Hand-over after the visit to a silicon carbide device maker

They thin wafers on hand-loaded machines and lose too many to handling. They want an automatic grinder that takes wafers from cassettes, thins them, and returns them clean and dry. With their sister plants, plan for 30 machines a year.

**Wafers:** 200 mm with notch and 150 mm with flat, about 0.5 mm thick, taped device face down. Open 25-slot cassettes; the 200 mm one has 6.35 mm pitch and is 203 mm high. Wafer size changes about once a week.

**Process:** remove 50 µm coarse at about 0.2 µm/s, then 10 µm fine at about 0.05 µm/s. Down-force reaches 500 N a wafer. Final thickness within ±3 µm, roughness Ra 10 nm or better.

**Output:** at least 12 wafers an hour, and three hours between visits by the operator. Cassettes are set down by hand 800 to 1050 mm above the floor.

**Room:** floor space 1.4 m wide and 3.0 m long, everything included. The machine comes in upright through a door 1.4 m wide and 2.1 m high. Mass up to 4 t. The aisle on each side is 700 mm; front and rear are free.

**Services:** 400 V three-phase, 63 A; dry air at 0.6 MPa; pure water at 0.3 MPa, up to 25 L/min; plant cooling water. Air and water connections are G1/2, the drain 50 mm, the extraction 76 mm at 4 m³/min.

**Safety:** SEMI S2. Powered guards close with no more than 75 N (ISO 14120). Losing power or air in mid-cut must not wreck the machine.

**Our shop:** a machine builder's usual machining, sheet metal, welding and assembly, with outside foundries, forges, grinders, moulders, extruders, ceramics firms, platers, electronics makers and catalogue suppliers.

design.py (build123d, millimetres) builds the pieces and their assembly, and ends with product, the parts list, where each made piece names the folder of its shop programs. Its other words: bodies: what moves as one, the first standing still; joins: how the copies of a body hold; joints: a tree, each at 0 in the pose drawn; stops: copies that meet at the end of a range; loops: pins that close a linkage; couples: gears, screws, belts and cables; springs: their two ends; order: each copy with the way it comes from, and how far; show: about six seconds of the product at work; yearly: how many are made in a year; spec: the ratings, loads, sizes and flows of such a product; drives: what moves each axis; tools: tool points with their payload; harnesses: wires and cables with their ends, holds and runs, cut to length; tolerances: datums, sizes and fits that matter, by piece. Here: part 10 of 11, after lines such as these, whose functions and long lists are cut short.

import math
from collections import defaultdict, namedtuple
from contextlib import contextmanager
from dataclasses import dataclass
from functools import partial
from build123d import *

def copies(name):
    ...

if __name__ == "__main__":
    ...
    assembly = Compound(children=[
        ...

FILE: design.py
        *copies("Pad spring"),  # Pad spring
        *copies("Centring post"),  # Centring post
        *copies("Centring motor"),  # Centring motor
        *copies("Centring motor shaft"),  # Centring motor shaft
        *copies("Cam hub"),  # Cam hub
        *copies("Centring cam"),  # Centring cam
        *copies("Centring plate"),  # Centring plate
        *copies("Centring slider"),  # Centring slider
        *copies("Centring pin"),  # Centring pin
        *copies("Centring pedestal"),  # Centring pedestal
        *copies("Spinner post"),  # Spinner post
        *copies("Spinner plate"),  # Spinner plate
        *copies("Spinner motor"),  # Spinner motor
        *copies("Spinner motor shaft"),  # Spinner motor shaft
        *copies("Spinner bowl"),  # Spinner bowl
        *copies("Spinner seal"),  # Spinner seal
        *copies("Spin chuck"),  # Spin chuck
        *copies("Splash guard"),  # Splash guard
        *copies("Guide rod"),  # Guide rod
        *copies("Guide bush"),  # Guide bush
        *copies("Guard cylinder"),  # Guard cylinder
        *copies("Guard rod"),  # Guard rod
        *copies("Spray pipe"),  # Spray pipe
        *copies("Spray nozzle"),  # Spray nozzle
        *copies("Pipe holder"),  # Pipe holder
        *copies("Cleaner cylinder"),  # Cleaner cylinder
        *copies("Cleaner slide"),  # Cleaner slide
        *copies("Cleaner bracket"),  # Cleaner bracket
        *copies("Stone driver"),  # Stone driver
        *copies("Stone mount"),  # Stone mount
        *copies("Stone holder"),  # Stone holder
        *copies("Cleaning stone"),  # Cleaning stone
        *copies("Bulkhead"),  # Bulkhead
        *copies("Sensor box"),  # Sensor box
        *copies("Fan filter unit"),  # Fan filter unit
        *copies("Long door seal"),  # Long door seal
        *copies("Short door seal"),  # Short door seal
        *copies("Lower tray"),  # Lower tray
        *copies("Upper tray"),  # Upper tray
        *copies("Cross tray"),  # Cross tray
        *copies("Cable riser"),  # Cable riser
        *copies("Meter panel"),  # Meter panel
        *copies("Flow meter"),  # Flow meter
        *copies("Air regulator"),  # Air regulator
        *copies("Control tray"),  # Control tray
        *copies("Valve tray"),  # Valve tray
        *copies("Pump tray"),  # Pump tray
        *copies("Utility plate"),  # Utility plate
        *copies("Drain stub"),  # Drain stub
        *copies("Exhaust stub"),  # Exhaust stub
        *copies("Supply socket"),  # Supply socket
        *copies("Drain hose"),  # Drain hose
        *copies("Exhaust hose"),  # Exhaust hose
        *copies("Drain clip"),  # Drain clip
        *copies("Exhaust clip"),  # Exhaust clip
        *copies("Air service unit"),  # Air service unit
        *copies("Isolator"),  # Isolator
        *copies("Vacuum pump"),  # Vacuum pump
        *copies("Spindle chiller"),  # Spindle chiller
        *copies("Air reservoir"),  # Air reservoir
        *copies("Water separator"),  # Water separator
        *copies("Dump valve"),  # Dump valve
        *copies("Air valves"),  # Air valves
        *copies("Vacuum valves"),  # Vacuum valves
        *copies("Water valves"),  # Water valves
        *copies("Cabinet shell"),  # Cabinet shell
        *copies("Cabinet side"),  # Cabinet side
        *copies("Cabinet lid"),  # Cabinet lid
        *copies("Mounting boss"),  # Mounting boss
        *copies("Mounting plate"),  # Mounting plate
        *copies("Cabinet grommet"),  # Cabinet grommet
        *copies("Hood grommet"),  # Hood grommet
        *copies("Brush grommet"),  # Brush grommet
        *copies("Feeder grommet"),  # Feeder grommet
        *copies("Cabinet fan"),  # Cabinet fan
        *copies("Main switch"),  # Main switch
        *copies("Main switch handle"),  # Main switch handle
        *copies("Switch box"),  # Switch box
        *copies("Switch box side"),  # Switch box side
        *copies("Switch box rim"),  # Switch box rim
        *copies("Switch box lid"),  # Switch box lid
        *copies("Switch box gasket"),  # Switch box gasket
        *copies("Mains gland"),  # Mains gland
        *copies("Mains gland nut"),  # Mains gland nut
        *copies("Din rail"),  # Din rail
        *copies("Wiring duct"),  # Wiring duct
        *copies("Spindle inverter"),  # Spindle inverter
        *copies("Braking resistor"),  # Braking resistor
        *copies("Earth stud"),  # Earth stud
        *copies("Base earth stud"),  # Base earth stud
        *copies("Servo drive"),  # Servo drive
        *copies("Drive supply"),  # Drive supply

        *copies("Control supply"),  # Control supply
        *copies("Circuit breaker"),  # Circuit breaker
        *copies("Comb busbar"),  # Comb busbar
        *copies("Contactor"),  # Contactor
        *copies("Power terminals"),  # Power terminals
        *copies("Control terminals"),  # Control terminals
        *copies("Machine controller"),  # Machine controller
        *copies("Safety controller"),  # Safety controller
        *copies("Actuator hub"),  # Actuator hub
        *copies("Board carrier"),  # Board carrier
        *copies("Interface board"),  # Interface board
        *copies("Cap screw M8x30"),  # Cap screw M8x30
        *copies("Cap screw M8x25"),  # Cap screw M8x25
        *copies("Cap screw M8x100"),  # Cap screw M8x100
        *copies("Set screw M6x16"),  # Set screw M6x16
        *copies("Cap screw M10x45"),  # Cap screw M10x45
        *copies("Button screw M3x6"),  # Button screw M3x6
        *copies("Set screw M4x6"),  # Set screw M4x6
        *copies("Cap screw M10x70"),  # Cap screw M10x70
        *copies("Cap screw M4x12"),  # Cap screw M4x12
        *copies("Set screw M6x10"),  # Set screw M6x10
        *copies("Flush screw M8x30"),  # Flush screw M8x30
        *copies("Cap screw M5x20"),  # Cap screw M5x20
        *copies("Button screw M5x10"),  # Button screw M5x10
        *copies("Cap screw M5x45"),  # Cap screw M5x45
        *copies("Cap screw M8x55"),  # Cap screw M8x55
        *copies("Cap screw M5x12"),  # Cap screw M5x12
        *copies("Cap screw M4x6"),  # Cap screw M4x6
        *copies("Cap screw M16x20"),  # Cap screw M16x20
        *copies("Cap screw M8x110"),  # Cap screw M8x110
        *copies("Cap screw M8x35"),  # Cap screw M8x35
        *copies("Cap screw M10x80"),  # Cap screw M10x80
        *copies("Cap screw M12x45"),  # Cap screw M12x45
        *copies("Cap screw M6x20"),  # Cap screw M6x20
        *copies("Cap screw M6x90"),  # Cap screw M6x90
        *copies("Cap screw M8x200"),  # Cap screw M8x200
        *copies("Button screw M4x10"),  # Button screw M4x10
        *copies("Cap screw M10x100"),  # Cap screw M10x100
        *copies("Button screw M5x16"),  # Button screw M5x16
        *copies("Cap screw M16x60"),  # Cap screw M16x60
        *copies("Cap screw M10x25"),  # Cap screw M10x25
        *copies("Cap screw M3x10"),  # Cap screw M3x10
        *copies("Cap screw M5x35"),  # Cap screw M5x35
        *copies("Cap screw M4x25"),  # Cap screw M4x25
        *copies("Cap screw M3x6"),  # Cap screw M3x6
        *copies("Cap screw M4x10"),  # Cap screw M4x10
        *copies("Flush screw M6x20"),  # Flush screw M6x20
        *copies("Cap screw M6x25"),  # Cap screw M6x25
        *copies("Cap screw M4x20"),  # Cap screw M4x20
        *copies("Cap screw M6x40"),  # Cap screw M6x40
        *copies("Cap screw M3x12"),  # Cap screw M3x12
        *copies("Cap screw M3x8"),  # Cap screw M3x8
        *copies("Set screw M5x8"),  # Set screw M5x8
        *copies("Flush screw M4x12"),  # Flush screw M4x12
        *copies("Cap screw M5x16"),  # Cap screw M5x16
        *copies("Cap screw M5x50"),  # Cap screw M5x50
        *copies("Cap screw M6x12"),  # Cap screw M6x12
        *copies("Cap screw M4x8"),  # Cap screw M4x8
        *copies("Button screw M6x12"),  # Button screw M6x12
        *copies("Button screw M5x8"),  # Button screw M5x8
        *copies("Cap screw M5x10"),  # Cap screw M5x10
        *copies("Cap screw M8x16"),  # Cap screw M8x16
        *copies("Cap screw M4x35"),  # Cap screw M4x35
        *copies("Flush screw M4x10"),  # Flush screw M4x10
        *copies("Button screw M4x8"),  # Button screw M4x8
        *copies("Button screw M4x12"),  # Button screw M4x12
    ])
